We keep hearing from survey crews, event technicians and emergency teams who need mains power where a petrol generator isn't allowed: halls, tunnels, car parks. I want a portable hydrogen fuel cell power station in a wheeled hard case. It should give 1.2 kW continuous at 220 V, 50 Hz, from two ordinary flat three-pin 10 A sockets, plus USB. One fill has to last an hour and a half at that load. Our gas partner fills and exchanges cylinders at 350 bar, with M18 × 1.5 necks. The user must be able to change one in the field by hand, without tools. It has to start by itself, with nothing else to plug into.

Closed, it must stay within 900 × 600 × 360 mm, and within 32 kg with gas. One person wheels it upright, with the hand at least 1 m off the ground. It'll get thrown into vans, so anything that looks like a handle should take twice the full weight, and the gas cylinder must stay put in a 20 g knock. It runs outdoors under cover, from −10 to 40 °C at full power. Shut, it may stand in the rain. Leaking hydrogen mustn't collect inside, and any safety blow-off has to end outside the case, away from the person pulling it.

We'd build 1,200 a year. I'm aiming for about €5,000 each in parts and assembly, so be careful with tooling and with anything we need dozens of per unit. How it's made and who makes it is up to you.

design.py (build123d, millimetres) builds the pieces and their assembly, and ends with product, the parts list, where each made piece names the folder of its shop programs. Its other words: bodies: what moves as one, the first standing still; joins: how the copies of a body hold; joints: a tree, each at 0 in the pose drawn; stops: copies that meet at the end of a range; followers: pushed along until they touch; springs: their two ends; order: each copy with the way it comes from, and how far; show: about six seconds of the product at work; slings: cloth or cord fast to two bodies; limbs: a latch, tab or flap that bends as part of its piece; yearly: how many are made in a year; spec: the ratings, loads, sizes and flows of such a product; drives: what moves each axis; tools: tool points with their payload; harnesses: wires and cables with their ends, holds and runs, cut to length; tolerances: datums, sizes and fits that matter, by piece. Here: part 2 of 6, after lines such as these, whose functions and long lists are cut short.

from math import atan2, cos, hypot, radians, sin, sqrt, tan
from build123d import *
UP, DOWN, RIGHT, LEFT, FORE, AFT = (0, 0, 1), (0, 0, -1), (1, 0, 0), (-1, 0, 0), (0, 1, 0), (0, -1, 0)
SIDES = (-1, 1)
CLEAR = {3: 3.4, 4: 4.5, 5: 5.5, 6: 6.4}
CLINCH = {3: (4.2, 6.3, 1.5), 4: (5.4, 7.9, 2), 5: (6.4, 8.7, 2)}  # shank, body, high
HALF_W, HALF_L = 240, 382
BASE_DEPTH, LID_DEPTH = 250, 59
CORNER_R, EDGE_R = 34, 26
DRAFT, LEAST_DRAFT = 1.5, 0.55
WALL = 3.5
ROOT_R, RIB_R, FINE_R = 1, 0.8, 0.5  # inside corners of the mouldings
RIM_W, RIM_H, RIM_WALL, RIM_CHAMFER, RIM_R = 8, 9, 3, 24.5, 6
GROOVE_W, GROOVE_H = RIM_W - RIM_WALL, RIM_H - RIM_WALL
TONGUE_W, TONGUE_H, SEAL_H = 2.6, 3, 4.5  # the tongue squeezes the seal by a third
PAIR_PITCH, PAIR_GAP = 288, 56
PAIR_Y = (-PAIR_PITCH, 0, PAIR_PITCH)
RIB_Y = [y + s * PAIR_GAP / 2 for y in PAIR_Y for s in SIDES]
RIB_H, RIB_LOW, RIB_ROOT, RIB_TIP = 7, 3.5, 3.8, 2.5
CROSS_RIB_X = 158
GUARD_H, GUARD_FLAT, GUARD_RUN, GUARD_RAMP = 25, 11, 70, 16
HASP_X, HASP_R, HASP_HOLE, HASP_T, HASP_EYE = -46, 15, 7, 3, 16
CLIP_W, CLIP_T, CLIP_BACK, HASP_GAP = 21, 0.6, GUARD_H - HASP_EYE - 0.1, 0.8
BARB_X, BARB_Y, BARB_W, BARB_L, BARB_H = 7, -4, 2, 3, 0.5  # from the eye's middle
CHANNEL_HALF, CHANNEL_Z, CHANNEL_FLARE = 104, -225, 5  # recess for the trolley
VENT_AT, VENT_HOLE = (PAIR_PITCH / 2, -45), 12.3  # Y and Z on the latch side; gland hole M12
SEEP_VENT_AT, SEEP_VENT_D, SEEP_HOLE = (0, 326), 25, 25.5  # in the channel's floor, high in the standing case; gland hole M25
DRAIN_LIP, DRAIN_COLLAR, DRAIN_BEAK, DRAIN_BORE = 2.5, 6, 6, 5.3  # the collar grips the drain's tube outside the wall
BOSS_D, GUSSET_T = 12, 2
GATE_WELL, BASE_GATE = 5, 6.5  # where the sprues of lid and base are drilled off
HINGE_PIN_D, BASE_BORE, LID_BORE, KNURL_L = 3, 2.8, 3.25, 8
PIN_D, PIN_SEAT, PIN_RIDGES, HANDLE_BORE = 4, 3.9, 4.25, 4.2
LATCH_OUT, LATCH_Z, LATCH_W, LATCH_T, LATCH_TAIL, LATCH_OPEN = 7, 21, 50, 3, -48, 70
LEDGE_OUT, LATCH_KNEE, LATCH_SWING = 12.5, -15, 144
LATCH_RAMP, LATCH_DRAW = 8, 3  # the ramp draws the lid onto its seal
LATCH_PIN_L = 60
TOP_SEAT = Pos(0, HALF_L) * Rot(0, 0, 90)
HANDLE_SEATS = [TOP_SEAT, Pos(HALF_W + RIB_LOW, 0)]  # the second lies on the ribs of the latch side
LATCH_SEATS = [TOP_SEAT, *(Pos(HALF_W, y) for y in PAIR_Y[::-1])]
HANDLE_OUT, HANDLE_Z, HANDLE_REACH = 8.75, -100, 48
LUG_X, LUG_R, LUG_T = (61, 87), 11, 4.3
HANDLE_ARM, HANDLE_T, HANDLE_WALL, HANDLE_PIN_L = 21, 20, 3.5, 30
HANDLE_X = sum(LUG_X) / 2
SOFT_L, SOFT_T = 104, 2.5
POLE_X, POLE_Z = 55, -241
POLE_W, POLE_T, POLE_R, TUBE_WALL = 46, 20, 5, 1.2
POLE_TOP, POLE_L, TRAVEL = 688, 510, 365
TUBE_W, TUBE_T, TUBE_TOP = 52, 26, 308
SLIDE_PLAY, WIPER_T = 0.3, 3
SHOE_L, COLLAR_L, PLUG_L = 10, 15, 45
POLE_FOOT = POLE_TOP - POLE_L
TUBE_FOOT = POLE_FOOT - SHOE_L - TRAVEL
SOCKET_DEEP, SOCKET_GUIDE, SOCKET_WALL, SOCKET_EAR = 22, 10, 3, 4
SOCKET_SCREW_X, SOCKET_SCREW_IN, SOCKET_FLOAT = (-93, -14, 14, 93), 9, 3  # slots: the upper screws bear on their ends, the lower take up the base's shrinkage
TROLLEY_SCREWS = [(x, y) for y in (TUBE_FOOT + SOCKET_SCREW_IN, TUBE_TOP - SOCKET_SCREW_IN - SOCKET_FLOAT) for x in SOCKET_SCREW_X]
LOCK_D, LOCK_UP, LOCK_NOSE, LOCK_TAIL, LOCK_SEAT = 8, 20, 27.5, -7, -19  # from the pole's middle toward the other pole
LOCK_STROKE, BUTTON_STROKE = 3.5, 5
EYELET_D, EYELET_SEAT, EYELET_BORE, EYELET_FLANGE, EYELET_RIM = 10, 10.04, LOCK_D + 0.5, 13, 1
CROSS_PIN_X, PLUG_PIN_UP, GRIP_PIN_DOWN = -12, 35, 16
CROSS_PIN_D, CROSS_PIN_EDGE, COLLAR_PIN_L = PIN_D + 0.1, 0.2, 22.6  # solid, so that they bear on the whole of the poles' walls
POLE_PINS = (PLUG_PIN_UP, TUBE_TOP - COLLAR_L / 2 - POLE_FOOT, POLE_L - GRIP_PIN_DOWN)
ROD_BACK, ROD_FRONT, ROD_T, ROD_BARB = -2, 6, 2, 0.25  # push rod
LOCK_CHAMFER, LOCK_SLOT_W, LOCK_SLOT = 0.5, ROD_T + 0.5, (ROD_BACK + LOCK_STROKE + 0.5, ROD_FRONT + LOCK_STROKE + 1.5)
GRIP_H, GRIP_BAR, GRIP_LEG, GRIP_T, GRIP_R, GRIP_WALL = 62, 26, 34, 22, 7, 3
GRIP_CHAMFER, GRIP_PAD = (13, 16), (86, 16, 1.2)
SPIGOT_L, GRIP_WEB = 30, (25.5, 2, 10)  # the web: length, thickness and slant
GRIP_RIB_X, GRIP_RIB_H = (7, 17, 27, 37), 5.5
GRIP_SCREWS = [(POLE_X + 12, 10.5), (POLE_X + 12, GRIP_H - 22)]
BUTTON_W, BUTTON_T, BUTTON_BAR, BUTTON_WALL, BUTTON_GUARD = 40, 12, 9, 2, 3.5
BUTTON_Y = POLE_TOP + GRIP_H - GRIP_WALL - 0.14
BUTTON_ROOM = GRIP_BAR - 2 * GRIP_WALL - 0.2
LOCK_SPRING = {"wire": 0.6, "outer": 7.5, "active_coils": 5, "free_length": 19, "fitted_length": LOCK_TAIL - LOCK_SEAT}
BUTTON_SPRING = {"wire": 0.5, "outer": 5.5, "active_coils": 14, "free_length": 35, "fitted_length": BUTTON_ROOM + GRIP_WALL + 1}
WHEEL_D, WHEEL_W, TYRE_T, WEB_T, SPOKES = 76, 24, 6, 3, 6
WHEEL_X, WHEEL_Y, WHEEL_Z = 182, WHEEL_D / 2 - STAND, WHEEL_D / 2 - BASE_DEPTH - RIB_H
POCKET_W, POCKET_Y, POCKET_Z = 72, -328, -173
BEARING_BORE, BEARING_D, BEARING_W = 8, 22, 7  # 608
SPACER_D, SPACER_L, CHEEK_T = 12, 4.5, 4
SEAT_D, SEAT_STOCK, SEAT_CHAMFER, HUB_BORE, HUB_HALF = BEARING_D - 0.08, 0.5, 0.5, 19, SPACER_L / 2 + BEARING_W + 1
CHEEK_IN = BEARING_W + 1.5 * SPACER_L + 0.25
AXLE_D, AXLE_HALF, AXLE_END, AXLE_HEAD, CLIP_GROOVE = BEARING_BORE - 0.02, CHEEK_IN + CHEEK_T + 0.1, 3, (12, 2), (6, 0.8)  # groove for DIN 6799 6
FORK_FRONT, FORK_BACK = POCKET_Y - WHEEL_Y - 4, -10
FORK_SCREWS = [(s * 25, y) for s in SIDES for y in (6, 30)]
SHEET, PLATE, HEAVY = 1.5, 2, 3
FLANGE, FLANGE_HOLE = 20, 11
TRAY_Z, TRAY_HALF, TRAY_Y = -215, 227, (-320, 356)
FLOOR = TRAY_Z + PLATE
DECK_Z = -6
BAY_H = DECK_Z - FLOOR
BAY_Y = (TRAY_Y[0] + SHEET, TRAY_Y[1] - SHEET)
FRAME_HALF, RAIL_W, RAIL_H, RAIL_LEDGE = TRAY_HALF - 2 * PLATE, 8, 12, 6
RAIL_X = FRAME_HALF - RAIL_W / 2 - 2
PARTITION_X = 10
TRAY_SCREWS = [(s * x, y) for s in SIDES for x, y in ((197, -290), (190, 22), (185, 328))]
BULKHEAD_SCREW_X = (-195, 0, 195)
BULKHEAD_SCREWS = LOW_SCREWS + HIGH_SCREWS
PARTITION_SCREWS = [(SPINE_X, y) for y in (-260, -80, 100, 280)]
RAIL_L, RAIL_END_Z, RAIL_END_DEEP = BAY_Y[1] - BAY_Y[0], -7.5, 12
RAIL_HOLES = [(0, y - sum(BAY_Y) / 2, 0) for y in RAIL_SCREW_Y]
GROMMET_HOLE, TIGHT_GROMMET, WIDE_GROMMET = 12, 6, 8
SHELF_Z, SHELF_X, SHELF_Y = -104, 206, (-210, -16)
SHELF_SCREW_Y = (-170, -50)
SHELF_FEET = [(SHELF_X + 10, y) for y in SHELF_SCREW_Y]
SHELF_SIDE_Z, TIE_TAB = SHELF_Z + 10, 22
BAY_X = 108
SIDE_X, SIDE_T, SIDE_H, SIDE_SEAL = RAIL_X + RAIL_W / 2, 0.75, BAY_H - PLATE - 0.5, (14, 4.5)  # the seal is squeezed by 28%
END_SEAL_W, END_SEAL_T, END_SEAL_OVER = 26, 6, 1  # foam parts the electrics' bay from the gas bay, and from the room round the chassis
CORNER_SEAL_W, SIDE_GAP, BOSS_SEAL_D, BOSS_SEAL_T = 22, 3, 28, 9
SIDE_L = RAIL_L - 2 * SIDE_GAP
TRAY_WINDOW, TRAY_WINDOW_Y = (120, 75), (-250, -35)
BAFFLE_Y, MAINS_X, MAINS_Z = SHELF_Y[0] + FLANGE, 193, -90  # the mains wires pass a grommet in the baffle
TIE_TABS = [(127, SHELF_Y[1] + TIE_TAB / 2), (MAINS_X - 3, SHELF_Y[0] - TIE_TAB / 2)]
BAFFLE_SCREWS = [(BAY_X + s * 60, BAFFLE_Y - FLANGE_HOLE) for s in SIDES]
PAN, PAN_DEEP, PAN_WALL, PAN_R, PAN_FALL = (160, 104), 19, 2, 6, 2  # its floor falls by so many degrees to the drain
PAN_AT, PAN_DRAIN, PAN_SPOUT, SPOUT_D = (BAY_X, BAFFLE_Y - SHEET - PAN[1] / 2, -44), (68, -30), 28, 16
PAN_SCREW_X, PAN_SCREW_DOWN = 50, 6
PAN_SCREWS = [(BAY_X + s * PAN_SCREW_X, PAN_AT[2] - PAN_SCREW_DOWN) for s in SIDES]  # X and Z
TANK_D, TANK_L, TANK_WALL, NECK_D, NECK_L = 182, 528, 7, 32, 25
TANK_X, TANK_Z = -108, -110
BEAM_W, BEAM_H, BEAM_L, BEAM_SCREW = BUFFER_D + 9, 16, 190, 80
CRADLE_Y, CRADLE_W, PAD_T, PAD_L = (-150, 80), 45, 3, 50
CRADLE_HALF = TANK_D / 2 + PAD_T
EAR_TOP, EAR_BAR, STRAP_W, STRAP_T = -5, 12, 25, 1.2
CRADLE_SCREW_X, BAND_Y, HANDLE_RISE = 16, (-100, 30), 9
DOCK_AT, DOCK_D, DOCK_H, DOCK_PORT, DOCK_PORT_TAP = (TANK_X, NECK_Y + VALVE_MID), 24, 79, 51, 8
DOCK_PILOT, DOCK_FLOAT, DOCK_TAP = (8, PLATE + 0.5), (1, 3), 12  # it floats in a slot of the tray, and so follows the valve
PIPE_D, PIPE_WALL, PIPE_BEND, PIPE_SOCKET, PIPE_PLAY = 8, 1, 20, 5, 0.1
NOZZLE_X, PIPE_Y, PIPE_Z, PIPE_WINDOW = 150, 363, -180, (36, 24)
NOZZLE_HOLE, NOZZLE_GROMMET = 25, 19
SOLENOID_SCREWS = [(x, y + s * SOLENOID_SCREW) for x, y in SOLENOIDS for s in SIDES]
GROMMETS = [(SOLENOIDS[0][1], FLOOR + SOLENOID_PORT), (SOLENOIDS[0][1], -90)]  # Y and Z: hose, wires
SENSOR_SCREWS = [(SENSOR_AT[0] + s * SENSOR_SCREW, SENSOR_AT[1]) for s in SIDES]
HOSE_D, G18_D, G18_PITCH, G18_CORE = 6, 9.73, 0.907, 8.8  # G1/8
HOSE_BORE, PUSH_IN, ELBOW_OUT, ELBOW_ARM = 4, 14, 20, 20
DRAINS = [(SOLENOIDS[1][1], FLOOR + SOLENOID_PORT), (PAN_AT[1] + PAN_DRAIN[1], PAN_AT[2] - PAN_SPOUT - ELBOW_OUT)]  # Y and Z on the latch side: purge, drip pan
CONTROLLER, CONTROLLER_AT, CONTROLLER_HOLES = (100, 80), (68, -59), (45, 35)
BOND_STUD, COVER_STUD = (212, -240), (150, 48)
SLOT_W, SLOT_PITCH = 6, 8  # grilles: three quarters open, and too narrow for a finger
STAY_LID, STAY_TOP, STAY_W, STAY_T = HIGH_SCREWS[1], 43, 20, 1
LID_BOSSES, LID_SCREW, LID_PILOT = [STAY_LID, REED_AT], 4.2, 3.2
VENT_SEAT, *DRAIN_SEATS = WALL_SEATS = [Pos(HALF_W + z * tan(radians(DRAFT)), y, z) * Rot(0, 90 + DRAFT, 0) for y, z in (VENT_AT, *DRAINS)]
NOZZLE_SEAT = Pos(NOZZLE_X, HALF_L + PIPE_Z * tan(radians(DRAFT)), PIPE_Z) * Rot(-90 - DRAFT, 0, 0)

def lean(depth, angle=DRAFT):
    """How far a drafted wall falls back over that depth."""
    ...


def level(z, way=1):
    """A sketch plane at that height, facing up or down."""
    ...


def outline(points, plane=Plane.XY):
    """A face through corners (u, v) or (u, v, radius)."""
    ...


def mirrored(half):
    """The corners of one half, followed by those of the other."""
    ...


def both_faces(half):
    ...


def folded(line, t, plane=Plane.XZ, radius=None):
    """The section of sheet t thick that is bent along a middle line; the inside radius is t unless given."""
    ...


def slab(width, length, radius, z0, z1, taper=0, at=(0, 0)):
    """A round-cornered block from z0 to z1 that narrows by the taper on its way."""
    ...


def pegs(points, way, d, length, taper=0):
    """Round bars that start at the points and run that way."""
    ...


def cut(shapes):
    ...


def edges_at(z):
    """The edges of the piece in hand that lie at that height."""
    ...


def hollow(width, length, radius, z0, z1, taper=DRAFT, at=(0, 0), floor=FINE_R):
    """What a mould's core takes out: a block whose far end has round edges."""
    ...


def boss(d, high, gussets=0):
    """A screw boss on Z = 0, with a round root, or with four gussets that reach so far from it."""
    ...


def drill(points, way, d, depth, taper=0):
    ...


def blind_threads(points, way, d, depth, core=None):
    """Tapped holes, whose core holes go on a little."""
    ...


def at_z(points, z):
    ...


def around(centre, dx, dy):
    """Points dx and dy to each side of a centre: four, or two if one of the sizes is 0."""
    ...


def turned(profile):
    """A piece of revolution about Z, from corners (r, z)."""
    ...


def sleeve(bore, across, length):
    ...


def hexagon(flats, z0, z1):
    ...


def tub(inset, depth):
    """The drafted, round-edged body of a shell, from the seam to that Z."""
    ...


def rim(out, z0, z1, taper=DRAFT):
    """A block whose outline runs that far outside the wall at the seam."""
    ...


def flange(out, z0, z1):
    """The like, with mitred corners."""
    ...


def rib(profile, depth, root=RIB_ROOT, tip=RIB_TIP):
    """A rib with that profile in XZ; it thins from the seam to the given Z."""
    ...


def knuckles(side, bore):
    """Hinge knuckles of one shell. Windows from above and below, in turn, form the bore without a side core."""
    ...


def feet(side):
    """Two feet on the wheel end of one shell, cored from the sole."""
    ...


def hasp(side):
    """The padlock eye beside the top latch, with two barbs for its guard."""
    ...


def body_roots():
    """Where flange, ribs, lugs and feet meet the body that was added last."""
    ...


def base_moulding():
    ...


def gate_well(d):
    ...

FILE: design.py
def make_base():
    with BuildPart() as base:
        add(base_moulding())
        # the sprue's well, and holes for handle pins, vents, drains and relief nozzle
        cut(Pos(0, 0, CHANNEL_Z) * gate_well(BASE_GATE))
        holes = pegs([(HANDLE_OUT, s * HANDLE_X - HANDLE_PIN_L / 2 - 1, HANDLE_Z) for s in SIDES], FORE, PIN_SEAT, HANDLE_PIN_L + 2)
        cut([seat * hole for seat in HANDLE_SEATS for hole in holes])
        cut([seat * pegs([(0, 0, 1)], DOWN, VENT_HOLE, WALL + 2)[0] for seat in WALL_SEATS])
        cut(NOZZLE_SEAT * pegs([(0, 0, 1)], DOWN, NOZZLE_HOLE, WALL + 2)[0])
        drill([(*SEEP_VENT_AT, CHANNEL_Z)], UP, SEEP_HOLE, WALL)
    return base.part


def guard_profile(wall, top, back):
    """A lid's latch guard: it stands out from the wall at X and sweeps over the edge up to the top; back: the other corners."""
    tip, knee, crest = (wall + GUARD_H, 1), (wall + GUARD_H - lean(GUARD_FLAT, 2), GUARD_FLAT), (wall - EDGE_R, top)
    with BuildSketch() as sketch:
        with BuildLine():
            FilletPolyline(crest, *back[:2], radius=EDGE_R + RIB_H) if len(back) > 2 else Polyline(crest, *back)
            Polyline(*back[1:], tip, knee)
            RadiusArc(knee, crest, -2 * EDGE_R - 2)
        make_face()
    return Plane.XZ * sketch.face()


def lid_moulding():
    top, side, roof = LID_DEPTH + RIB_H, HALF_W + RIB_H, LID_DEPTH - WALL
    with BuildPart() as groove:
        add(flange(GROOVE_W, 0, GROOVE_H))
        cut(rim(lean(GROOVE_H), GROOVE_H, 0))
        fillet(edges_at(GROOVE_H), FINE_R)
    with BuildPart() as lid:
        # flange, three pairs of ribs, the guards of the top latch and the feet, blended into the body
        band = rib(guard_profile(HALF_W, top, [(lean(top) - side, top), (-side, 1), (0, 1)]), top + 1)
        guard = rib(guard_profile(0, LID_DEPTH - 1, [(-EDGE_R - 1, RIM_H), (-EDGE_R, 1)]), LID_DEPTH)
        add([flange(RIM_W, 0, RIM_H), *(Pos(0, y) * band for y in RIB_Y), *(TOP_SEAT * Pos(0, s * PAIR_GAP / 2) * guard for s in SIDES), *feet(1)])
        add(tub(0, LID_DEPTH))
        fillet(body_roots(), RIB_R)
        # cross ribs
        add([slab(RIB_TIP + 0.4, PAIR_GAP, 0, LID_DEPTH - 1, top - 0.5, 2, (s * CROSS_RIB_X, y)) for s in SIDES for y in PAIR_Y])
        fillet(edges(Select.NEW).group_by(Axis.Z)[0], FINE_R)
        add([*knuckles(1, LID_BORE), hasp(1)])
        cut(tub(WALL, LID_DEPTH))
        cut(groove.part)
        # bosses for the tapping screws of stay and magnet
        with Locations(seats(LID_BOSSES, roof, DOWN)):
            add(boss(BOSS_D - 2, roof - STAY_TOP, BOSS_D))
        drill(at_z(LID_BOSSES, STAY_TOP), UP, LID_PILOT, roof - STAY_TOP, LEAST_DRAFT)
    return lid.part


def make_lid():
    with BuildPart() as lid:
        add(lid_moulding())
        # the sprue's well, and holes for the latch pins
        cut(Pos(0, 0, LID_DEPTH - WALL) * gate_well(GATE_WELL))
        cut([seat * pegs([(LATCH_OUT, -LATCH_PIN_L / 2 - 1, LATCH_Z)], FORE, PIN_SEAT, LATCH_PIN_L + 2)[0] for seat in LATCH_SEATS])
    return lid.part


def make_lid_seal():
    """Sponge ring, wider than the lid's groove that holds it."""
    with BuildPart() as seal:
        add(rim(GROOVE_W + 0.3, 0, SEAL_H, 0))
        cut(rim(-0.3, 0, SEAL_H, 0))
    return seal.part


def make_latch():
    """About its pin; X points out of the wall. The hook bears outside the pin, so the seal's push holds it shut, with its finger on the lid's rim."""
    face, hook, tail, barrel = GUARD_H - 2 - LATCH_OUT, -RIM_H - LATCH_Z, LATCH_TAIL - LATCH_Z, PIN_D / 2 + 3
    back, tip, finger = face - LATCH_T, RIM_W + 0.7 - LATCH_OUT, RIM_W - LATCH_OUT - 0.15
    with BuildPart() as latch:
        with BuildSketch(Plane.XZ):
            add(outline([(-barrel, barrel, barrel - 0.1), (-barrel, -barrel, barrel - 0.1), (finger, -barrel), (finger, LATCH_KNEE + 0.5, 1), (finger + LATCH_T, LATCH_KNEE + 0.5, 1),
                         (barrel, -1, 1.5), (back, -barrel - 5, 5), (back, hook, 0.4), (tip, hook, 2), (tip - LATCH_RAMP, hook - LATCH_DRAW, 0.5),
                         (tip - LATCH_RAMP, hook - LATCH_DRAW - 1.3, 0.5), (tip + 1, hook - LATCH_T, 6), (back, hook - LATCH_T, 1), (back + 1, tail, 1), (face + 1, tail, 1), (face, hook - LATCH_T, 20), (face, -barrel - 4, 8), (barrel - 2, barrel, 4)]))
        extrude(amount=LATCH_W / 2, taper=LEAST_DRAFT)
        drill([(0, 0, 0)], AFT, PIN_D + 0.15, LATCH_W / 2, -LEAST_DRAFT)
        mirror(about=Plane.XZ)
    return latch.part


def make_hasp_guard():
    """A steel clip round a padlock eye; about the eye's middle. Its lower jaw snaps over the barbs."""
    with BuildPart() as guard:
        tip, jaw = RIM_W + 0.3 - HASP_EYE, (HASP_T + CLIP_T) / 2
        extrude(folded([(tip, jaw), (CLIP_BACK, jaw), (CLIP_BACK, -jaw), (tip, -jaw)], CLIP_T, Plane.YZ), amount=CLIP_W / 2, both=True)
        drill([(0, 0, -HASP_T)], UP, HASP_HOLE, 2 * HASP_T)
        cut([slab(BARB_W + 0.4, BARB_L + 0.4, 0, 0, -HASP_T, 0, (s * BARB_X, BARB_Y + BARB_L / 2)) for s in SIDES])
    return guard.part


def handle_plan(inset):
    """The U of a carry handle, from the pins' line to the bar."""
    outer, inner, far, near = HANDLE_X + HANDLE_ARM / 2 - inset, HANDLE_X - HANDLE_ARM / 2 + inset, HANDLE_REACH + HANDLE_T / 2 - inset, HANDLE_REACH - HANDLE_T / 2 + inset
    heel = HANDLE_OUT + lean(HANDLE_Z + HANDLE_T / 2) - inset
    return [(-outer, heel), (-outer, -far, 18), (outer, -far, 18), (outer, heel), (inner, heel), (inner, -near, 8), (-inner, -near, 8), (-inner, heel)]


def handle_moulding():
    """Pins along X, folded toward -Y, Z out of the wall. Its heels meet the wall when it stands upright."""
    half, heel = HANDLE_T / 2, handle_plan(0)[0][1]
    with BuildPart() as handle:
        extrude(outline(handle_plan(0)), amount=half, taper=DRAFT)
        fillet(handle.edges().group_by(Axis.Z)[-1].filter_by(lambda e: e.center().Y < heel - 1), 3)
        mirror(about=Plane.XY)
        # the eyes are round on the wall's side
        extrude(outline([(-1, -half), (heel, -half, half), (heel, 0.5), (heel + 1, 0.5), (heel + 1, -half - 1), (-1, -half - 1)], Plane.YZ), amount=LUG_X[1], both=True, mode=Mode.SUBTRACT)
        # cored from the wall's side
        cut([hollow(4, HANDLE_T - 2 * HANDLE_WALL, 1.1, -half, half - HANDLE_WALL, 1, (5.5 * k, -HANDLE_REACH)) for k in range(-9, 10)])
        outer, inner = (HANDLE_X + s * (HANDLE_ARM / 2 - HANDLE_WALL) for s in (1, -1))
        near, far = (s * (half - HANDLE_WALL) - HANDLE_REACH for s in (1, -1))
        elbow_room = [(inner, heel - HANDLE_WALL, 2), (inner, near, 10.5), (SOFT_L / 2 + 1.2, near, 1.6), (SOFT_L / 2 + 1.2, far, 1.6), (outer, far, 18 - HANDLE_WALL), (outer, heel - HANDLE_WALL, 2)]
        with BuildPart(mode=Mode.SUBTRACT):
            extrude(outline(elbow_room, level(-half)), amount=HANDLE_T - HANDLE_WALL, taper=DRAFT)
            fillet(edges_at(half - HANDLE_WALL), ROOT_R)
            mirror(about=Plane.YZ)
    return handle.part


def make_carry_handle():
    with BuildPart() as handle:
        add(handle_moulding())
        drill([(-LUG_X[1], 0, 0)], RIGHT, HANDLE_BORE, 2 * LUG_X[1])
    return handle.part


def make_handle_grip():
    with BuildPart() as grip:
        with BuildSketch(Plane.YZ):
            with Locations((-HANDLE_REACH, 0)):
                RectangleRounded(HANDLE_T + 2 * SOFT_T, HANDLE_T + 2 * SOFT_T, 8)
        extrude(amount=SOFT_L / 2, both=True)
        cut(handle_moulding())
    return grip.part


def make_vent():
    """Membrane plug M12 x 1.5."""
    with BuildPart() as vent:
        add(hexagon(17, 0, 3))
        add(turned([(3, 1), (3, -11), (6, -11), (6, 1), (8, 1), (8, 7, 2), (0, 7), (0, 1)]))
    return vent.part


def make_seep_vent():
    """Membrane plug M25 x 1.5: what seeps from a shut cylinder valve diffuses out of the shut case."""
    r = SEEP_VENT_D / 2
    with BuildPart() as vent:
        add([hexagon(29, 0, 3), turned([(0, -9), (r, -9), (r, 0), (r + 1.5, 0), (r + 1.5, 5, 1.5), (0, 5)])])
        drill([(0, 0, 3)], DOWN, SEEP_VENT_D - 5, 12)
    return vent.part


def make_nozzle_grommet():
    """Snapped into the wall; it seals round the relief nozzle, and carries nothing."""
    bore, waist, inner = NOZZLE_GROMMET / 2, NOZZLE_HOLE / 2, -WALL - 1.5
    return turned([(bore, inner), (waist - 0.3, inner), (waist + 0.8, -WALL), (waist, -WALL), (waist, 0), (waist + 2, 0), (waist + 2, 2, 1), (bore, 2)])


def make_drain():
    """A grommet round the end of a drain's tube, whose lips let gas and water out, and nothing in."""
    waist, inner, tip = VENT_HOLE / 2, -WALL - DRAIN_LIP, DRAIN_COLLAR + DRAIN_BEAK
    with BuildPart() as drain:
        add(turned([(HOSE_D / 2 + 0.5, inner), (waist - 0.5, inner), (waist + 0.8, -WALL), (waist, -WALL), (waist, 0), (waist + 2.5, 0), (waist + 2.5, 2, 1), (waist, 2), (waist, DRAIN_COLLAR),
                    (HOSE_BORE / 2, DRAIN_COLLAR), (DRAIN_BORE / 2, DRAIN_COLLAR - 1), (DRAIN_BORE / 2, inner + 2)]))
        extrude(outline(mirrored([(3.5, DRAIN_COLLAR), (1, tip)]), Plane.XZ), amount=4.5, both=True)
        extrude(outline(mirrored([(2.2, DRAIN_COLLAR), (0.3, tip)]), Plane.XZ), amount=3.5, both=True, mode=Mode.SUBTRACT)
    return drain.part


# ---------------------------------------------------------------- Trolley
# A pole's pieces are built along Z, with X pointing at the other pole.


def box_tube(width, thick, length):
    with BuildPart() as tube:
        with BuildSketch():
            RectangleRounded(width, thick, POLE_R)
            RectangleRounded(width - 2 * TUBE_WALL, thick - 2 * TUBE_WALL, POLE_R - TUBE_WALL, mode=Mode.SUBTRACT)
        extrude(amount=length)
    return tube.part


def cross_holes(heights, d=CROSS_PIN_D):
    drill([(CROSS_PIN_X, -TUBE_T / 2, z) for z in heights], FORE, d, TUBE_T)


def make_cross_pin(length):
    r, edge = CROSS_PIN_D / 2, CROSS_PIN_EDGE
    return turned([(0, 0), (r - edge, 0), (r, edge), (r, length - edge), (r - edge, length), (0, length)])


def shoe(z0, z1):
    """The outline that slides in an outer tube."""
    less = 2 * (TUBE_WALL + SLIDE_PLAY)
    return slab(TUBE_W - less, TUBE_T - less, POLE_R, z0, z1, 0.5)


def make_pole():
    with BuildPart() as pole:
        add(box_tube(POLE_W, POLE_T, POLE_L))
        drill([(0, 0, LOCK_UP)], RIGHT, LOCK_D + 0.2, POLE_W)
        cross_holes(POLE_PINS, PIN_D)
    return pole.part


def make_outer_tube():
    """With a lock hole for each end of the travel."""
    with BuildPart() as tube:
        add(box_tube(TUBE_W, TUBE_T, TUBE_TOP - TUBE_FOOT))
        drill([(0, 0, SHOE_L + LOCK_UP + z) for z in (0, TRAVEL)], RIGHT, EYELET_D, TUBE_W)
    return tube.part


def make_eyelet():
    """Lines a lock hole, flush inside the tube."""
    bore, seat, flange = EYELET_BORE / 2, EYELET_SEAT / 2, EYELET_FLANGE / 2
    return turned([(bore, -TUBE_WALL), (seat - 0.2, -TUBE_WALL), (seat, 0.2 - TUBE_WALL), (seat, 0), (flange, 0), (flange, EYELET_RIM), (bore, EYELET_RIM)])


def socket_slots():
    with BuildPart() as part:
        with BuildSketch(Plane.XZ.offset(-TUBE_T / 2 - SOCKET_WALL)):
            with Locations([(x, SOCKET_SCREW_IN) for x in SOCKET_SCREW_X]):
                SlotCenterToCenter(2 * SOCKET_FLOAT, CLEAR[5], rotation=90)
        extrude(amount=SOCKET_EAR + 1, taper=LEAST_DRAFT)
    return part.part


def make_tube_socket():
    """Holds the ends of both outer tubes (at Z = 0) and guides the poles; +Y lies on the base."""
    back, tubes = TUBE_T / 2 + SOCKET_WALL, around((0, 0), POLE_X, 0)
    with BuildPart() as socket:
        front = [(back - SOCKET_EAR + (SOCKET_SCREW_IN + SOCKET_FLOAT - z) * tan(radians(LEAST_DRAFT)), z) for z in (-SOCKET_WALL, SOCKET_DEEP)]
        extrude(outline([(back, SOCKET_DEEP), (back, -SOCKET_WALL), *front], Plane.YZ), amount=CHANNEL_HALF - 3, both=True)
        draft(faces().filter_by(Axis.X), level(SOCKET_DEEP, -1), DRAFT)
        add([slab(TUBE_W + 2 * SOCKET_WALL, 2 * back, POLE_R + SOCKET_WALL, SOCKET_DEEP, -SOCKET_WALL, 0.5, at) for at in tubes])
        fillet(edges(Select.NEW).filter_by_position(Axis.Z, 0, SOCKET_DEEP - 1), FINE_R)
        add([slab(TUBE_W + 0.5, TUBE_T + 0.5, POLE_R + SOCKET_WALL, -SOCKET_WALL, -SOCKET_GUIDE, DRAFT, at) for at in tubes])
        fillet(edges(Select.LAST).group_by(Axis.Z)[-1], 1.5 * ROOT_R)
        cut([hollow(TUBE_W + 0.6, TUBE_T + 0.6, POLE_R + 0.3, SOCKET_DEEP, 0, 0.5, at, FINE_R / 2) for at in tubes])
        cut([slab(POLE_W + 2 * SLIDE_PLAY + 0.1, POLE_T + 2 * SLIDE_PLAY + 0.1, POLE_R + SLIDE_PLAY, 0, -SOCKET_GUIDE, 0.5, at) for at in tubes])
        cut(socket_slots())
    return socket.part


def make_pole_wiper():
    """Keeps grit out of the guide, and the unlocked trolley from dropping."""
    with BuildPart() as wiper:
        add(slab(TUBE_W, TUBE_T, POLE_R + SOCKET_WALL, 0, WIPER_T))
        cut(slab(POLE_W - 1, POLE_T - 1, POLE_R - 0.5, 0, WIPER_T))
    return wiper.part


def collar_moulding():
    """Meets the upper socket when the trolley is out."""
    with BuildPart() as collar:
        add(shoe(COLLAR_L, 0))
        cut(slab(POLE_W + 0.3, POLE_T + 0.3, POLE_R + 0.15, COLLAR_L, 0, 0.5))
    return collar.part


def make_stop_collar():
    with BuildPart() as collar:
        add(collar_moulding())
        cross_holes([COLLAR_L / 2])
    return collar.part


def lock_bore(length):
    return pegs([(LOCK_SEAT, 0, LOCK_UP)], RIGHT, LOCK_D, length, -LEAST_DRAFT)[0]


def rod_guide(top):
    """The slot that leads the push rod down to the lock pin."""
    width, thick = (size + 2 * lean(top - LOCK_UP, LEAST_DRAFT) for size in (ROD_FRONT - ROD_BACK + 0.3, ROD_T + 0.5))
    return slab(width, thick, 0, top, LOCK_UP, LEAST_DRAFT, ((ROD_FRONT + ROD_BACK) / 2, 0))


def rod_room():
    """For the push rod's tip, open to one face."""
    tip = 0.5
    return Rot(-90, 0, 0) * slab(ROD_FRONT - ROD_BACK + 0.6, LOCK_UP - tip, 0, TUBE_T / 2, -ROD_T / 2 - 0.3, LEAST_DRAFT, ((ROD_FRONT + ROD_BACK) / 2, -(LOCK_UP + tip) / 2))


def make_lock_housing():
    """Plugs a pole's foot, slides in the outer tube and guides lock pin and push rod."""
    sliding, plugged, web = TUBE_WALL + SLIDE_PLAY, TUBE_WALL + 0.05, 1.3
    with BuildPart() as housing:
        for x, y, radius, z0, z1 in ((TUBE_W / 2 - sliding, TUBE_T / 2 - sliding, POLE_R, -SHOE_L, 0), (POLE_W / 2 - plugged, POLE_T / 2 - plugged, POLE_R - TUBE_WALL, -1, PLUG_L)):
            with BuildPart():
                extrude(outline(mirrored([(x, z0), (x, z1)]), Plane.XZ), amount=y, taper=LEAST_DRAFT)
                fillet(edges().group_by(Axis.Y)[0].filter_by(Axis.Z), radius)
        mirror(about=Plane.XZ)
        # cored from both faces: X, Z, width and height of each pocket, and what stays on each side of the middle
        pockets = [(-11.5, 7.3, 15, 13.6, web), (13.5, 7.3, 10, 13.6, web), (-11.5, -4.8, 21, 6.4, web), (11.5, -4.8, 21, 6.4, web), (13.5, 34.5, 10, 16, web), (-11.5, 28.5, 15, 4.5, web), (-11.5, 41, 15, 3.5, web),
                   (-17.6, PLUG_PIN_UP, 2.8, 10, web), (-6, PLUG_PIN_UP, 4, 10, web), (2, 34.5, 8, 16, 4), *((x, LOCK_UP, width, 17, 5.6) for x, width in ((-11.5, 14.6), (2, 7.6), (13.5, 9.6)))]
        cut([Rot(-90 * s, 0, 0) * hollow(width, high, 1, TUBE_T / 2, left, DRAFT, (x, -s * z)) for s in SIDES for x, z, width, high, left in pockets])
        cut([Rot(90, 0, 0) * hollow(8, 13, 1, TUBE_T / 2, 4, DRAFT, (2, 7)), rod_room(), lock_bore(POLE_W), rod_guide(PLUG_L)])
        for out in (FORE, AFT):
            drill([(CROSS_PIN_X, 0, PLUG_PIN_UP)], out, CROSS_PIN_D, TUBE_T / 2, -LEAST_DRAFT)
    return housing.part


def make_lock_pin():
    """Along Z, from the pole's middle. The push rod's wedge bears on the rear end of its slot."""
    r = LOCK_D / 2
    with BuildPart() as pin:
        add(turned([(0, LOCK_TAIL), (r, LOCK_TAIL), (r, LOCK_NOSE - LOCK_CHAMFER), (r - LOCK_CHAMFER, LOCK_NOSE), (0, LOCK_NOSE)]))
        with BuildSketch(Plane.YZ):
            with Locations((0, sum(LOCK_SLOT) / 2)):
                SlotOverall(LOCK_SLOT[1] - LOCK_SLOT[0], LOCK_SLOT_W, rotation=90)
        extrude(amount=r, both=True, mode=Mode.SUBTRACT)
    return pin.part


def make_push_rod():
    """A strip with a wedge at its foot, and barbs that bite in the button; Z = 0 at the lock pin's axis."""
    top = BUTTON_Y - BUTTON_WALL - POLE_FOOT - LOCK_UP
    touch, rise = (ROD_BACK + 1 + LOCK_STROKE, sqrt(LOCK_D**2 - ROD_T**2) / 2), BUTTON_STROKE / LOCK_STROKE
    wedge = [(x, touch[1] + (touch[0] - x) * rise) for x in (ROD_BACK, ROD_FRONT - 2.5)]
    front, back = ([(x, top - 4.5), (x + s * ROD_BARB, top - 4), (x, top - 1), (x - s * ROD_BARB, top)] for x, s in ((ROD_FRONT, 1), (ROD_BACK, -1)))
    with BuildPart() as rod:
        extrude(outline([(ROD_FRONT, -LOCK_D), *front, *back[::-1], *wedge, (ROD_FRONT - 2.5, -LOCK_D)], Plane.XZ), amount=ROD_T / 2, both=True)
    return rod.part


def grip_plan(inset):
    """The arch of the trolley grip, from the poles' tops."""
    outer, inner, top, under = POLE_X + POLE_W / 2 - inset, POLE_X + POLE_W / 2 - GRIP_LEG + inset, GRIP_H - inset, GRIP_H - GRIP_BAR + inset
    flare = POLE_X - POLE_W / 2 + 1.7 * inset
    half = [(inner, under, 8 + inset), (inner, 10 - inset / 2, 6 + inset), (flare, 6 - inset / 5), (flare, inset), (outer, inset),
            (outer, top - GRIP_CHAMFER[1] + inset / 2, GRIP_R - inset), (outer - GRIP_CHAMFER[0] + inset / 2, top, GRIP_R - inset)]
    return mirrored(half)


def make_grip_half():
    """One of two like shells, parted at Z = 0: its screws enter on one side and bite on the other."""
    half, spigot_w, spigot_t = GRIP_T / 2, POLE_W - 2 * TUBE_WALL - 0.2, POLE_T / 2 - TUBE_WALL - 0.1
    roof, biting = half - GRIP_WALL, [(-x, y) for x, y in GRIP_SCREWS]
    with BuildPart() as grip:
        extrude(outline(grip_plan(0)), amount=half)
        draft(grip.faces().filter_by(lambda f: abs(f.normal_at().Z) < 0.5 and f.center().Y > 0.1), Plane.XY, DRAFT)
        fillet(grip.edges().group_by(Axis.Z)[-1].filter_by(lambda e: e.center().Y > 0.1), 3.5)
        add(slab(*GRIP_PAD[:2], 3, half, half + GRIP_PAD[2], 30, (0, GRIP_H - GRIP_BAR / 2)))
        for s in SIDES:
            section = mirrored([(spigot_w / 2, 0), (spigot_w / 2 - lean(spigot_t), spigot_t, POLE_R - TUBE_WALL)])
            extrude(outline(section, Plane.XZ.shift_origin((s * POLE_X, 0, 0))), amount=SPIGOT_L)
        # hollow but for the screws' bosses, ribs over the fingers, and a web at each corner of the arch that guides the push rod
        with BuildPart(mode=Mode.SUBTRACT):
            extrude(outline(grip_plan(GRIP_WALL)), amount=roof)
            draft(faces().filter_by(lambda f: abs(f.normal_at().Z) < 0.5), Plane.XY, DRAFT)
            fillet(edges_at(roof), ROOT_R)
        webs = [Pos(s * GRIP_SCREWS[1][0], GRIP_SCREWS[1][1]) * Rot(0, 0, s * GRIP_WEB[2]) * slab(*GRIP_WEB[:2], 0, roof + 0.5, ROD_T / 2 + 0.3, DRAFT, (-s * GRIP_WEB[0] / 2, 0)) for s in SIDES]
        add(pegs(at_z(GRIP_SCREWS, half - 1), DOWN, 10, half - 1, DRAFT) + pegs(at_z(biting, half - 1), DOWN, 7, half - 1, DRAFT))
        fillet(edges(Select.NEW), FINE_R)
        cut(slab(GRIP_PAD[0], GRIP_PAD[1] - 6, 3, roof, roof + GRIP_PAD[2], 60, (0, GRIP_H - GRIP_BAR / 2 - 3)))
        add(webs + [slab(GRIP_WEB[1], GRIP_RIB_H + 1, 0, roof + GRIP_PAD[2], 0.3, DRAFT, (s * x, GRIP_H - GRIP_BAR + GRIP_WALL + (GRIP_RIB_H - 1) / 2)) for s in SIDES for x in GRIP_RIB_X])
        cut([hollow(spigot_w - 2 * GRIP_WALL, SPIGOT_L + 8, 0, 0, spigot_t - GRIP_WALL, DRAFT, (s * POLE_X, -SPIGOT_L / 2), ROOT_R) for s in SIDES])
        # window for the button, with a guard that keeps the palm off it and a bead inside; bosses for the cross pins; holes
        guard = mirrored([(BUTTON_W / 2 + 2 * GRIP_WALL, GRIP_H - 1), (BUTTON_W / 2 + GRIP_WALL, GRIP_H + BUTTON_GUARD, 2)])
        extrude(outline(guard), amount=BUTTON_T / 2 + GRIP_WALL - 0.5, taper=DRAFT)
        add(hollow(2 * BUTTON_W, 2 * GRIP_WALL - 1, 2, roof + 0.5, BUTTON_T / 2 + 0.7, DRAFT, (0, GRIP_H - GRIP_WALL - 0.5)))
        cut(hollow(BUTTON_W + 0.8, 3 * GRIP_WALL + BUTTON_GUARD, 0, 0, BUTTON_T / 2 + 0.3, DRAFT, (0, GRIP_H + BUTTON_GUARD / 2), 2))
        pins = around((0, -GRIP_PIN_DOWN), POLE_X - CROSS_PIN_X, 0)
        add(pegs(at_z(pins, spigot_t - 1), DOWN, 9, spigot_t - 1, DRAFT))
        fillet(edges(Select.NEW), FINE_R)
        drill(at_z(pins, 0), UP, CROSS_PIN_D, half)
        drill(at_z(GRIP_SCREWS, 0), UP, 3.2, half)
        drill(at_z(GRIP_SCREWS, half), DOWN, 6.4, roof, DRAFT)
        drill(at_z(biting, 0), UP, 2.3, roof)
    return grip.part


def make_release_button():
    """Button and yoke in one; Z = 0 is the yoke's top, which rests under the grip's roof."""
    rod_x = POLE_X - (ROD_FRONT + ROD_BACK) / 2
    reach, inside = POLE_X - ROD_BACK + BUTTON_WALL, BUTTON_T - 2 * BUTTON_WALL
    with BuildPart() as button:
        add([slab(2 * (POLE_X - ROD_FRONT), BUTTON_T + 1, 2, -BUTTON_BAR, 0, DRAFT), slab(2 * reach, ROD_T + 2 * BUTTON_WALL + 0.5, 1, -BUTTON_BAR, 0, DRAFT)])
        add(slab(BUTTON_W, BUTTON_T, 2, 0, GRIP_WALL + 3, DRAFT))
        fillet(button.edges().group_by(Axis.Z)[-1], 1)
        cut(hollow(2 * (POLE_X - ROD_FRONT - BUTTON_WALL), inside + 0.8, 1.5, -BUTTON_BAR, -BUTTON_WALL, floor=ROOT_R))
        cut(hollow(BUTTON_W - 2 * BUTTON_WALL, inside + 0.8, 1.5, -BUTTON_BAR, GRIP_WALL + 1, floor=ROOT_R))
        # the spring's guide, a cross that leaves no sink mark, ends the stroke on the grip's floor
        add([slab(*size, 0, GRIP_WALL + 1, BUTTON_STROKE - BUTTON_ROOM, LEAST_DRAFT) for size in ((4.2, 1.2), (1.2, 4.2))])
        cut([slab(ROD_FRONT - ROD_BACK - 0.06, ROD_T - 0.06, 0, -BUTTON_BAR, -BUTTON_WALL, 0, (s * rod_x, 0)) for s in SIDES])
    return button.part


def coil_spring(size):
    return sleeve(size["outer"] - 2 * size["wire"], size["outer"], size["fitted_length"])


def make_lock_spring():
    return coil_spring(LOCK_SPRING)


def make_button_spring():
    return coil_spring(BUTTON_SPRING)


# ---------------------------------------------------------------- Wheels


def fork_moulding():
    """About the axle, which lies along X; its plate is screwed to the roof of the pocket."""
    top, front, back = POCKET_Z - WHEEL_Z, FORK_FRONT, FORK_BACK
    with BuildPart() as fork:
        cheek = outline([(back, top - 1), (back + lean(top), -11, 8), (9, -11, 8), (front - 0.5, top - 1)], Plane.YZ)
        with BuildPart():
            extrude(cheek, amount=POCKET_W / 2, both=True)
            with BuildSketch(Plane.XZ):
                with Locations([(s * (CHEEK_IN + CHEEK_T / 2), 0) for s in SIDES]):
                    add(outline(mirrored([(CHEEK_T / 2 - lean(12, 0.5), -12), (CHEEK_T / 2 + lean(top, 0.5), top)])))
            extrude(amount=POCKET_W, both=True, mode=Mode.INTERSECT)
        for s in SIDES:
            gusset = outline([(s * (CHEEK_IN + 2), 0), (s * (POCKET_W / 2 - 6), 0), (s * (CHEEK_IN + 2), -30)], Plane.XZ)
            add(Pos(0, (FORK_SCREWS[0][1] + FORK_SCREWS[1][1]) / 2, top - 2) * rib(gusset, -31, 2.4, 1.8))
        add(slab(POCKET_W - 8, front - back + 2, 4, top, top - CHEEK_T, DRAFT, (0, (front + back) / 2 - 1)))
        fillet(edges(Select.NEW), ROOT_R)
        # a groove behind each cheek keeps the wall even
        cut([hollow(3, front - back - 6, 1.4, top, top - 2, 10, (s * (CHEEK_IN + CHEEK_T / 2), (front + back) / 2 - 1)) for s in SIDES])
        drill(at_z(FORK_SCREWS, top), DOWN, CLEAR[5], CHEEK_T)
    return fork.part


def make_wheel_fork():
    with BuildPart() as fork:
        add(fork_moulding())
        drill([(-POCKET_W / 2, 0, 0)], RIGHT, BEARING_BORE + 0.1, POCKET_W)
    return fork.part


def hub_rim():
    """One half of the hub's outside, with the bead that keys the tyre."""
    r = WHEEL_D / 2 - TYRE_T
    return [(r - 0.2, WHEEL_W / 2), (r, 2), (r + 1.5, 1.5)]


def hub_moulding():
    """A boss and a rim on a ribbed web, with stock in the bearing seats."""
    seat, boss, ring = SEAT_D / 2 - SEAT_STOCK, SEAT_D / 2 + 2.8, WHEEL_D / 2 - TYRE_T - 2.6
    with BuildPart() as hub:
        add(turned(both_faces([(HUB_BORE / 2, SPACER_L / 2), (seat, SPACER_L / 2), (seat + 0.1, HUB_HALF), (boss, HUB_HALF), (boss + 0.2, WEB_T / 2, 0.8), (ring - 0.2, WEB_T / 2, 0.8), (ring, WHEEL_W / 2), *hub_rim()])))
        spoke = [slab(ring - boss + 2, 0.6 * WEB_T, 0, 0, s * (HUB_HALF - 2), 1, ((ring + boss) / 2, 0)) for s in SIDES]
        with PolarLocations(0, SPOKES):
            add(spoke)
    return hub.part


def make_wheel_hub():
    seat = [(0, SPACER_L / 2), (SEAT_D / 2, SPACER_L / 2), (SEAT_D / 2, HUB_HALF - SEAT_CHAMFER), (SEAT_D / 2 + SEAT_CHAMFER, HUB_HALF), (0, HUB_HALF)]
    with BuildPart() as hub:
        add(hub_moulding())
        cut([turned([(r, s * z) for r, z in seat]) for s in SIDES])  # bored for bearings 608
    return hub.part


def make_tyre():
    return turned(both_faces([*hub_rim()[::-1], (WHEEL_D / 2, WHEEL_W / 2, 4)]))


def make_axle():
    """A headed pin with a groove for an E-clip; Z = 0 at the wheel's middle."""
    r, head, groove = AXLE_D / 2, AXLE_HEAD[0] / 2, CLIP_GROOVE[0] / 2
    back, lip, tip = -AXLE_HALF - AXLE_HEAD[1], AXLE_HALF + CLIP_GROOVE[1], AXLE_HALF + AXLE_END
    return turned([(0, back), (head, back), (head, -AXLE_HALF), (r, -AXLE_HALF), (r, AXLE_HALF), (groove, AXLE_HALF), (groove, lip), (r, lip), (r, tip - 0.5), (r - 0.5, tip), (0, tip)])


def make_axle_spacer():
    return sleeve(BEARING_BORE + 0.2, SPACER_D, SPACER_L)


def make_e_clip():
    with BuildPart() as clip:
        add(sleeve(6, 12, 0.7))
        extrude(outline([(0, 2.6), (0, -2.6), (6, -2.6), (6, 2.6)]), amount=0.7, mode=Mode.SUBTRACT)
    return clip.part

# ---------------------------------------------------------------- Chassis


def sheet_holes(points, d, z=0, t=HEAVY):
    drill(at_z(points, z), UP, d, t)


def slots(places, t):
    """Grille slots along Y, each (x, y, length)."""
    with BuildPart() as part:
        with BuildSketch():
            for length in {p[2] for p in places}:
                with Locations([p[:2] for p in places if p[2] == length]):
                    SlotOverall(length, SLOT_W, rotation=90)
        extrude(amount=t)
    return part.part


def across(y):
    """The XZ plane at that Y; it extrudes toward -Y."""
    return Plane.XZ.offset(-y)


def open_slot(width, t):
    """A notch with its round end about the origin, open toward +Y."""
    with BuildPart() as part:
        with BuildSketch():
            with Locations((0, width)):
                SlotCenterToCenter(2 * width, width, rotation=90)
        extrude(amount=t)
    return part.part


def slotted_holes(points, d, play, t=HEAVY):
    """Screw holes with so much play each way along Y."""
    with BuildPart() as part:
        with BuildSketch():
            with Locations(points):
                SlotCenterToCenter(2 * play, d, rotation=90)
        extrude(amount=t)
    return part.part


def make_tray():
    edge, mid = TRAY_HALF - PLATE / 2, PLATE / 2
    with BuildPart() as tray:
        extrude(folded([(-edge, FLANGE), (-edge, mid), (edge, mid), (edge, FLANGE)], PLATE, across(TRAY_Y[1])), amount=TRAY_Y[1] - TRAY_Y[0])
        sheet_holes(TRAY_SCREWS, 8)  # wide, since the base grows with heat
        sheet_holes(TROLLEY_SCREWS, BOSS_D + 4)
        cut(slotted_holes([DOCK_AT], DOCK_PILOT[0] + 2 * DOCK_FLOAT[0], DOCK_FLOAT[1] - DOCK_FLOAT[0]))
        sheet_holes(TRAY_NUTS, CLINCH[4][0])
        sheet_holes(BULKHEAD_SCREWS + PARTITION_SCREWS + SOLENOID_SCREWS, CLEAR[4])
        sheet_holes([BOND_STUD], 5)
        cut([slab(*TRAY_WINDOW, 15, 0, PLATE, 0, (TANK_X, y)) for y in TRAY_WINDOW_Y])
        cut(Pos(TRAY_HALF - PLATE, DRAINS[0][0], DRAINS[0][1] - TRAY_Z) * Plane.YZ.location * open_slot(HOSE_D + 4, PLATE))
    return tray.part


def channel(plane):
    """The C section of bulkheads and partition, with its back on the plane's origin."""
    mid = SHEET / 2
    return folded([(FLANGE, mid), (mid, mid), (mid, BAY_H - mid), (FLANGE, BAY_H - mid)], SHEET, plane)


def end_wall():
    with BuildPart() as wall:
        extrude(channel(Plane.YZ), amount=FRAME_HALF, both=True)
        # the top flange gives way to the rails
        cut([slab(RAIL_W + 2 * RAIL_LEDGE + 1, 2 * FLANGE + 2, 0, BAY_H - 2 * SHEET, BAY_H, 0, (s * RAIL_X, 0)) for s in SIDES])
        flange_holes = [(x, FLANGE_HOLE) for x in BULKHEAD_SCREW_X]
        sheet_holes(flange_holes, CLINCH[4][0], 0, BAY_H)
        drill([(s * RAIL_X, 0, BAY_H + RAIL_END_Z) for s in SIDES], FORE, CLEAR[4], SHEET)
    return wall.part


def make_bulkhead():
    """At the wheel end; it carries the cylinder's buffer."""
    with BuildPart() as bulkhead:
        add(end_wall())
        drill([(TANK_X, 0, TANK_Z - FLOOR)], FORE, CLEAR[5], SHEET)
        drill([(TANK_X, 0, TANK_Z - FLOOR + s * BEAM_SCREW) for s in SIDES], FORE, CLEAR[4], SHEET)
    return bulkhead.part


def make_head_bulkhead():
    """At the grip end; the relief pipe passes its window, and it takes the nozzle's thrust."""
    with BuildPart() as bulkhead:
        add(end_wall())
        drill([(-NOZZLE_X, 0, PIPE_Z - FLOOR)], FORE, VENT_HOLE, SHEET)
        with BuildSketch(across(SHEET)):
            with Locations((-TANK_X - PIPE_D, PIPE_Z - FLOOR)):
                RectangleRounded(*PIPE_WINDOW, 4)
        extrude(amount=SHEET, mode=Mode.SUBTRACT)
    return bulkhead.part


def make_end_seal():
    """Lies on the partition and fills a bulkhead's channel, over the slit and the corner notches; about the middle of the bulkhead's inner face."""
    half, toe = BAY_H / 2 + END_SEAL_OVER, FLANGE - SHEET - END_SEAL_OVER
    with BuildPart() as seal:
        extrude(outline(both_faces([(-END_SEAL_OVER, half - SHEET, 2), (toe, half - SHEET), (toe, half), (END_SEAL_W - END_SEAL_OVER, half)])), amount=END_SEAL_T / 2, both=True)
    return seal.part


def make_corner_seal():
    """On a bulkhead, round the rail; the ends of side panel and side seal press into it. X = 0 at the tray's flange, Y = 0 on its floor."""
    rail, top = RAIL_X - RAIL_W / 2 + 0.5 - TRAY_HALF + PLATE, BAY_H + 0.5
    with BuildPart() as seal:
        extrude(outline([(0, 1), (0, top - RAIL_H), (rail, top - RAIL_H, 1), (rail, top - PLATE, 1), (-CORNER_SEAL_W, top - PLATE), (-CORNER_SEAL_W, 1)]), amount=SIDE_SEAL[1] / 2, both=True)
    return seal.part


def make_boss_seal():
    """Closes the tray's hole round a boss of the base; squeezed by 28%."""
    return sleeve(BOSS_D + 2 * ROOT_R, BOSS_SEAL_D, BOSS_SEAL_T)


def make_partition():
    """Parts the high-pressure store from stack and electrics; its flanges point into the gas bay."""
    spine = lambda points: [(-FLANGE_HOLE, y) for _, y in points]
    web = lambda points: [(0, y, z - FLOOR) for y, z in points]
    with BuildPart() as partition:
        extrude(channel(Plane((0, BAY_Y[0] + 0.5, 0), x_dir=LEFT, z_dir=FORE)), amount=BAY_Y[1] - BAY_Y[0] - 1)
        cut([slab(2 * FLANGE + 2, 2 * FLANGE + 2, 0, z, z + 2 * SHEET + 1, 0, (0, y)) for y in TRAY_Y for z in (0, BAY_H - 2 * SHEET - 1)])
        sheet_holes(spine(PARTITION_SCREWS), CLINCH[4][0])
        sheet_holes(spine(PARTITION_SCREWS), CLINCH[4][0], BAY_H - SHEET)
        drill(web([(y, SHELF_SIDE_Z) for y in SHELF_SCREW_Y] + SENSOR_SCREWS), LEFT, CLINCH[4][0], SHEET)
        drill(web(GROMMETS), LEFT, GROMMET_HOLE, SHEET)
    return partition.part


def rail_section():
    """A bar with a ledge for the hatch."""
    half, tip = RAIL_W / 2, -RAIL_W / 2 - RAIL_LEDGE
    return [(half, 0, 0.5), (tip, 0, 0.5), (tip, -PLATE, 0.5), (-half, -PLATE, 1.5), (-half, -RAIL_H, 1), (half, -RAIL_H, 1)]


def make_rail():
    """Carries the cover plate's long edge; Z = 0 on top, Y = 0 midway."""
    with BuildPart() as rail:
        extrude(outline(rail_section(), Plane.XZ), amount=RAIL_L / 2, both=True)
        drill(RAIL_HOLES, DOWN, 4, RAIL_H)
        for s in SIDES:
            blind_threads([(0, s * RAIL_L / 2, RAIL_END_Z)], (0, -s, 0), 4, RAIL_END_DEEP)
    return rail.part


def make_side_panel():
    """Closes the electrics' bay, so that the fans draw through the filter, and not from the gas bay."""
    with BuildPart() as panel:
        add(slab(SIDE_L, SIDE_H, 1, 0, SIDE_T))
        sheet_holes([(y - sum(BAY_Y) / 2, z - FLOOR - PLATE - SIDE_H / 2) for y, z in DRAINS], HOSE_D + 0.5)
    return panel.part


def make_side_seal():
    (y, z), (high, thick) = DRAINS[0], SIDE_SEAL
    with BuildPart() as seal:
        add(slab(SIDE_L, high, 1, 0, thick))
        cut(Pos(y - sum(BAY_Y) / 2, z - FLOOR - PLATE - high / 2) * open_slot(HOSE_D + 4, thick))
    return seal.part


def make_shelf():
    """Roofs the air tunnel over the heat sinks; Z = 0 on top."""
    mid, foot = SHEET / 2, FLOOR - SHELF_Z
    line = [(PARTITION_X + mid, FLANGE - SHEET), (PARTITION_X + mid, -mid), (SHELF_X - mid, -mid), (SHELF_X - mid, foot + mid), (FRAME_HALF, foot + mid)]
    with BuildPart() as shelf:
        extrude(folded(line, SHEET, across(SHELF_Y[1])), amount=SHELF_Y[1] - SHELF_Y[0])
        add([slab(TIE_TAB - 2, TIE_TAB + 6, 3, -SHEET, 0, 0, at) for at in TIE_TABS])
        sheet_holes(SHELF_FEET, CLEAR[4], foot)
        sheet_holes(SHELF_NUTS, CLINCH[4][0], -SHEET)
        sheet_holes(around(CONTROLLER_AT, *CONTROLLER_HOLES), CLINCH[3][0], -SHEET)
        drill([(PARTITION_X, y, SHELF_SIDE_Z - SHELF_Z) for y in SHELF_SCREW_Y], RIGHT, CLEAR[4], SHEET)
    return shelf.part


def angle(foot, high, t):
    """The L section of a bracket: its back at Y = 0, its foot toward +Y."""
    return folded([(foot, t / 2), (t / 2, t / 2), (t / 2, high)], t, Plane.YZ)


def make_baffle():
    """Sends the intake air down into the tunnel, but for a little that passes over the shelf."""
    with BuildPart() as baffle:
        extrude(angle(FLANGE, DECK_Z - SHELF_Z - 1, SHEET), amount=BAY_X - PARTITION_X - 2 * SHEET - 0.5, both=True)
        sheet_holes([(x - BAY_X, FLANGE_HOLE) for x, _ in BAFFLE_SCREWS], CLEAR[4])
        drill([(BAY_X - MAINS_X, 0, MAINS_Z - SHELF_Z)], FORE, GROMMET_HOLE, SHEET)
        drill([(20 * k, 0, DECK_Z - SHELF_Z - 30) for k in range(-3, 4)], FORE, 10, SHEET)
        drill([(BAY_X - x, 0, z - SHELF_Z) for x, z in PAN_SCREWS], FORE, CLINCH[4][0], SHEET)
    return baffle.part


def basin(inset):
    with BuildPart() as part:
        add(slab(PAN[0] - 2 * inset, PAN[1] - 2 * inset, PAN_R - inset, 0, -PAN_SPOUT, LEAST_DRAFT))
        split(bisect_by=Plane(Pos(0, 0, inset - PAN_DEEP) * Rot(0, PAN_FALL, 0)))
        fillet(faces().sort_by(Axis.Z)[0].edges(), PAN_WALL + 1.5 * ROOT_R - inset)
    return part.part


def pan_moulding():
    """Catches what drips through the intake, over the inverter; the air passes round it."""
    with BuildPart() as pan:
        add([basin(0), *pegs([(*PAN_DRAIN, -PAN_DEEP)], DOWN, SPOUT_D, PAN_SPOUT - PAN_DEEP, LEAST_DRAFT)])
        cut(basin(PAN_WALL))
        drill([(*PAN_DRAIN, -PAN_SPOUT)], UP, G18_CORE, PAN_DEEP, -LEAST_DRAFT)
    return pan.part


def make_drip_pan():
    with BuildPart() as pan:
        add(pan_moulding())
        drill([(s * PAN_SCREW_X, PAN[1] / 2, -PAN_SCREW_DOWN) for s in SIDES], AFT, CLEAR[4], 2 * PAN_WALL)
        drill([(*PAN_DRAIN, -PAN_SPOUT)], UP, G18_D, PAN_DEEP)  # G1/8
    return pan.part


def make_grommet(bore):
    waist, lip = GROMMET_HOLE / 2, GROMMET_HOLE / 2 + 2
    return turned(both_faces([(bore / 2, SHEET / 2 + 2), (lip, SHEET / 2 + 2, 1), (lip, SHEET / 2), (waist, SHEET / 2)]))


# ---------------------------------------------------------------- Hydrogen store and gas line


def make_cradle():
    """A trough with two padded flanks and an ear for the strap on each side; about the cylinder's axis."""
    floor, flank = FLOOR - TANK_Z + HEAVY / 2, CRADLE_HALF + HEAVY / 2
    with BuildPart() as cradle:
        extrude(folded(mirrored([(-flank, EAR_TOP), (-flank, flank * (1 - sqrt(2))), (-flank * sqrt(2) - floor, floor)]), HEAVY), amount=CRADLE_W / 2, both=True)
        fillet(edges_at(EAR_TOP).filter_by(Axis.X), 6)
        with BuildSketch(Plane.YZ):
            with Locations((0, EAR_TOP - EAR_BAR - 2.5)):
                SlotOverall(STRAP_W + 6, 5)
        extrude(amount=TANK_D, both=True, mode=Mode.SUBTRACT)
        sheet_holes(around((0, 0), CRADLE_SCREW_X, 0), CLEAR[4], FLOOR - TANK_Z)
    return cradle.part


def make_cradle_pad():
    return slab(PAD_L, CRADLE_W - 5, 3, 0, PAD_T)
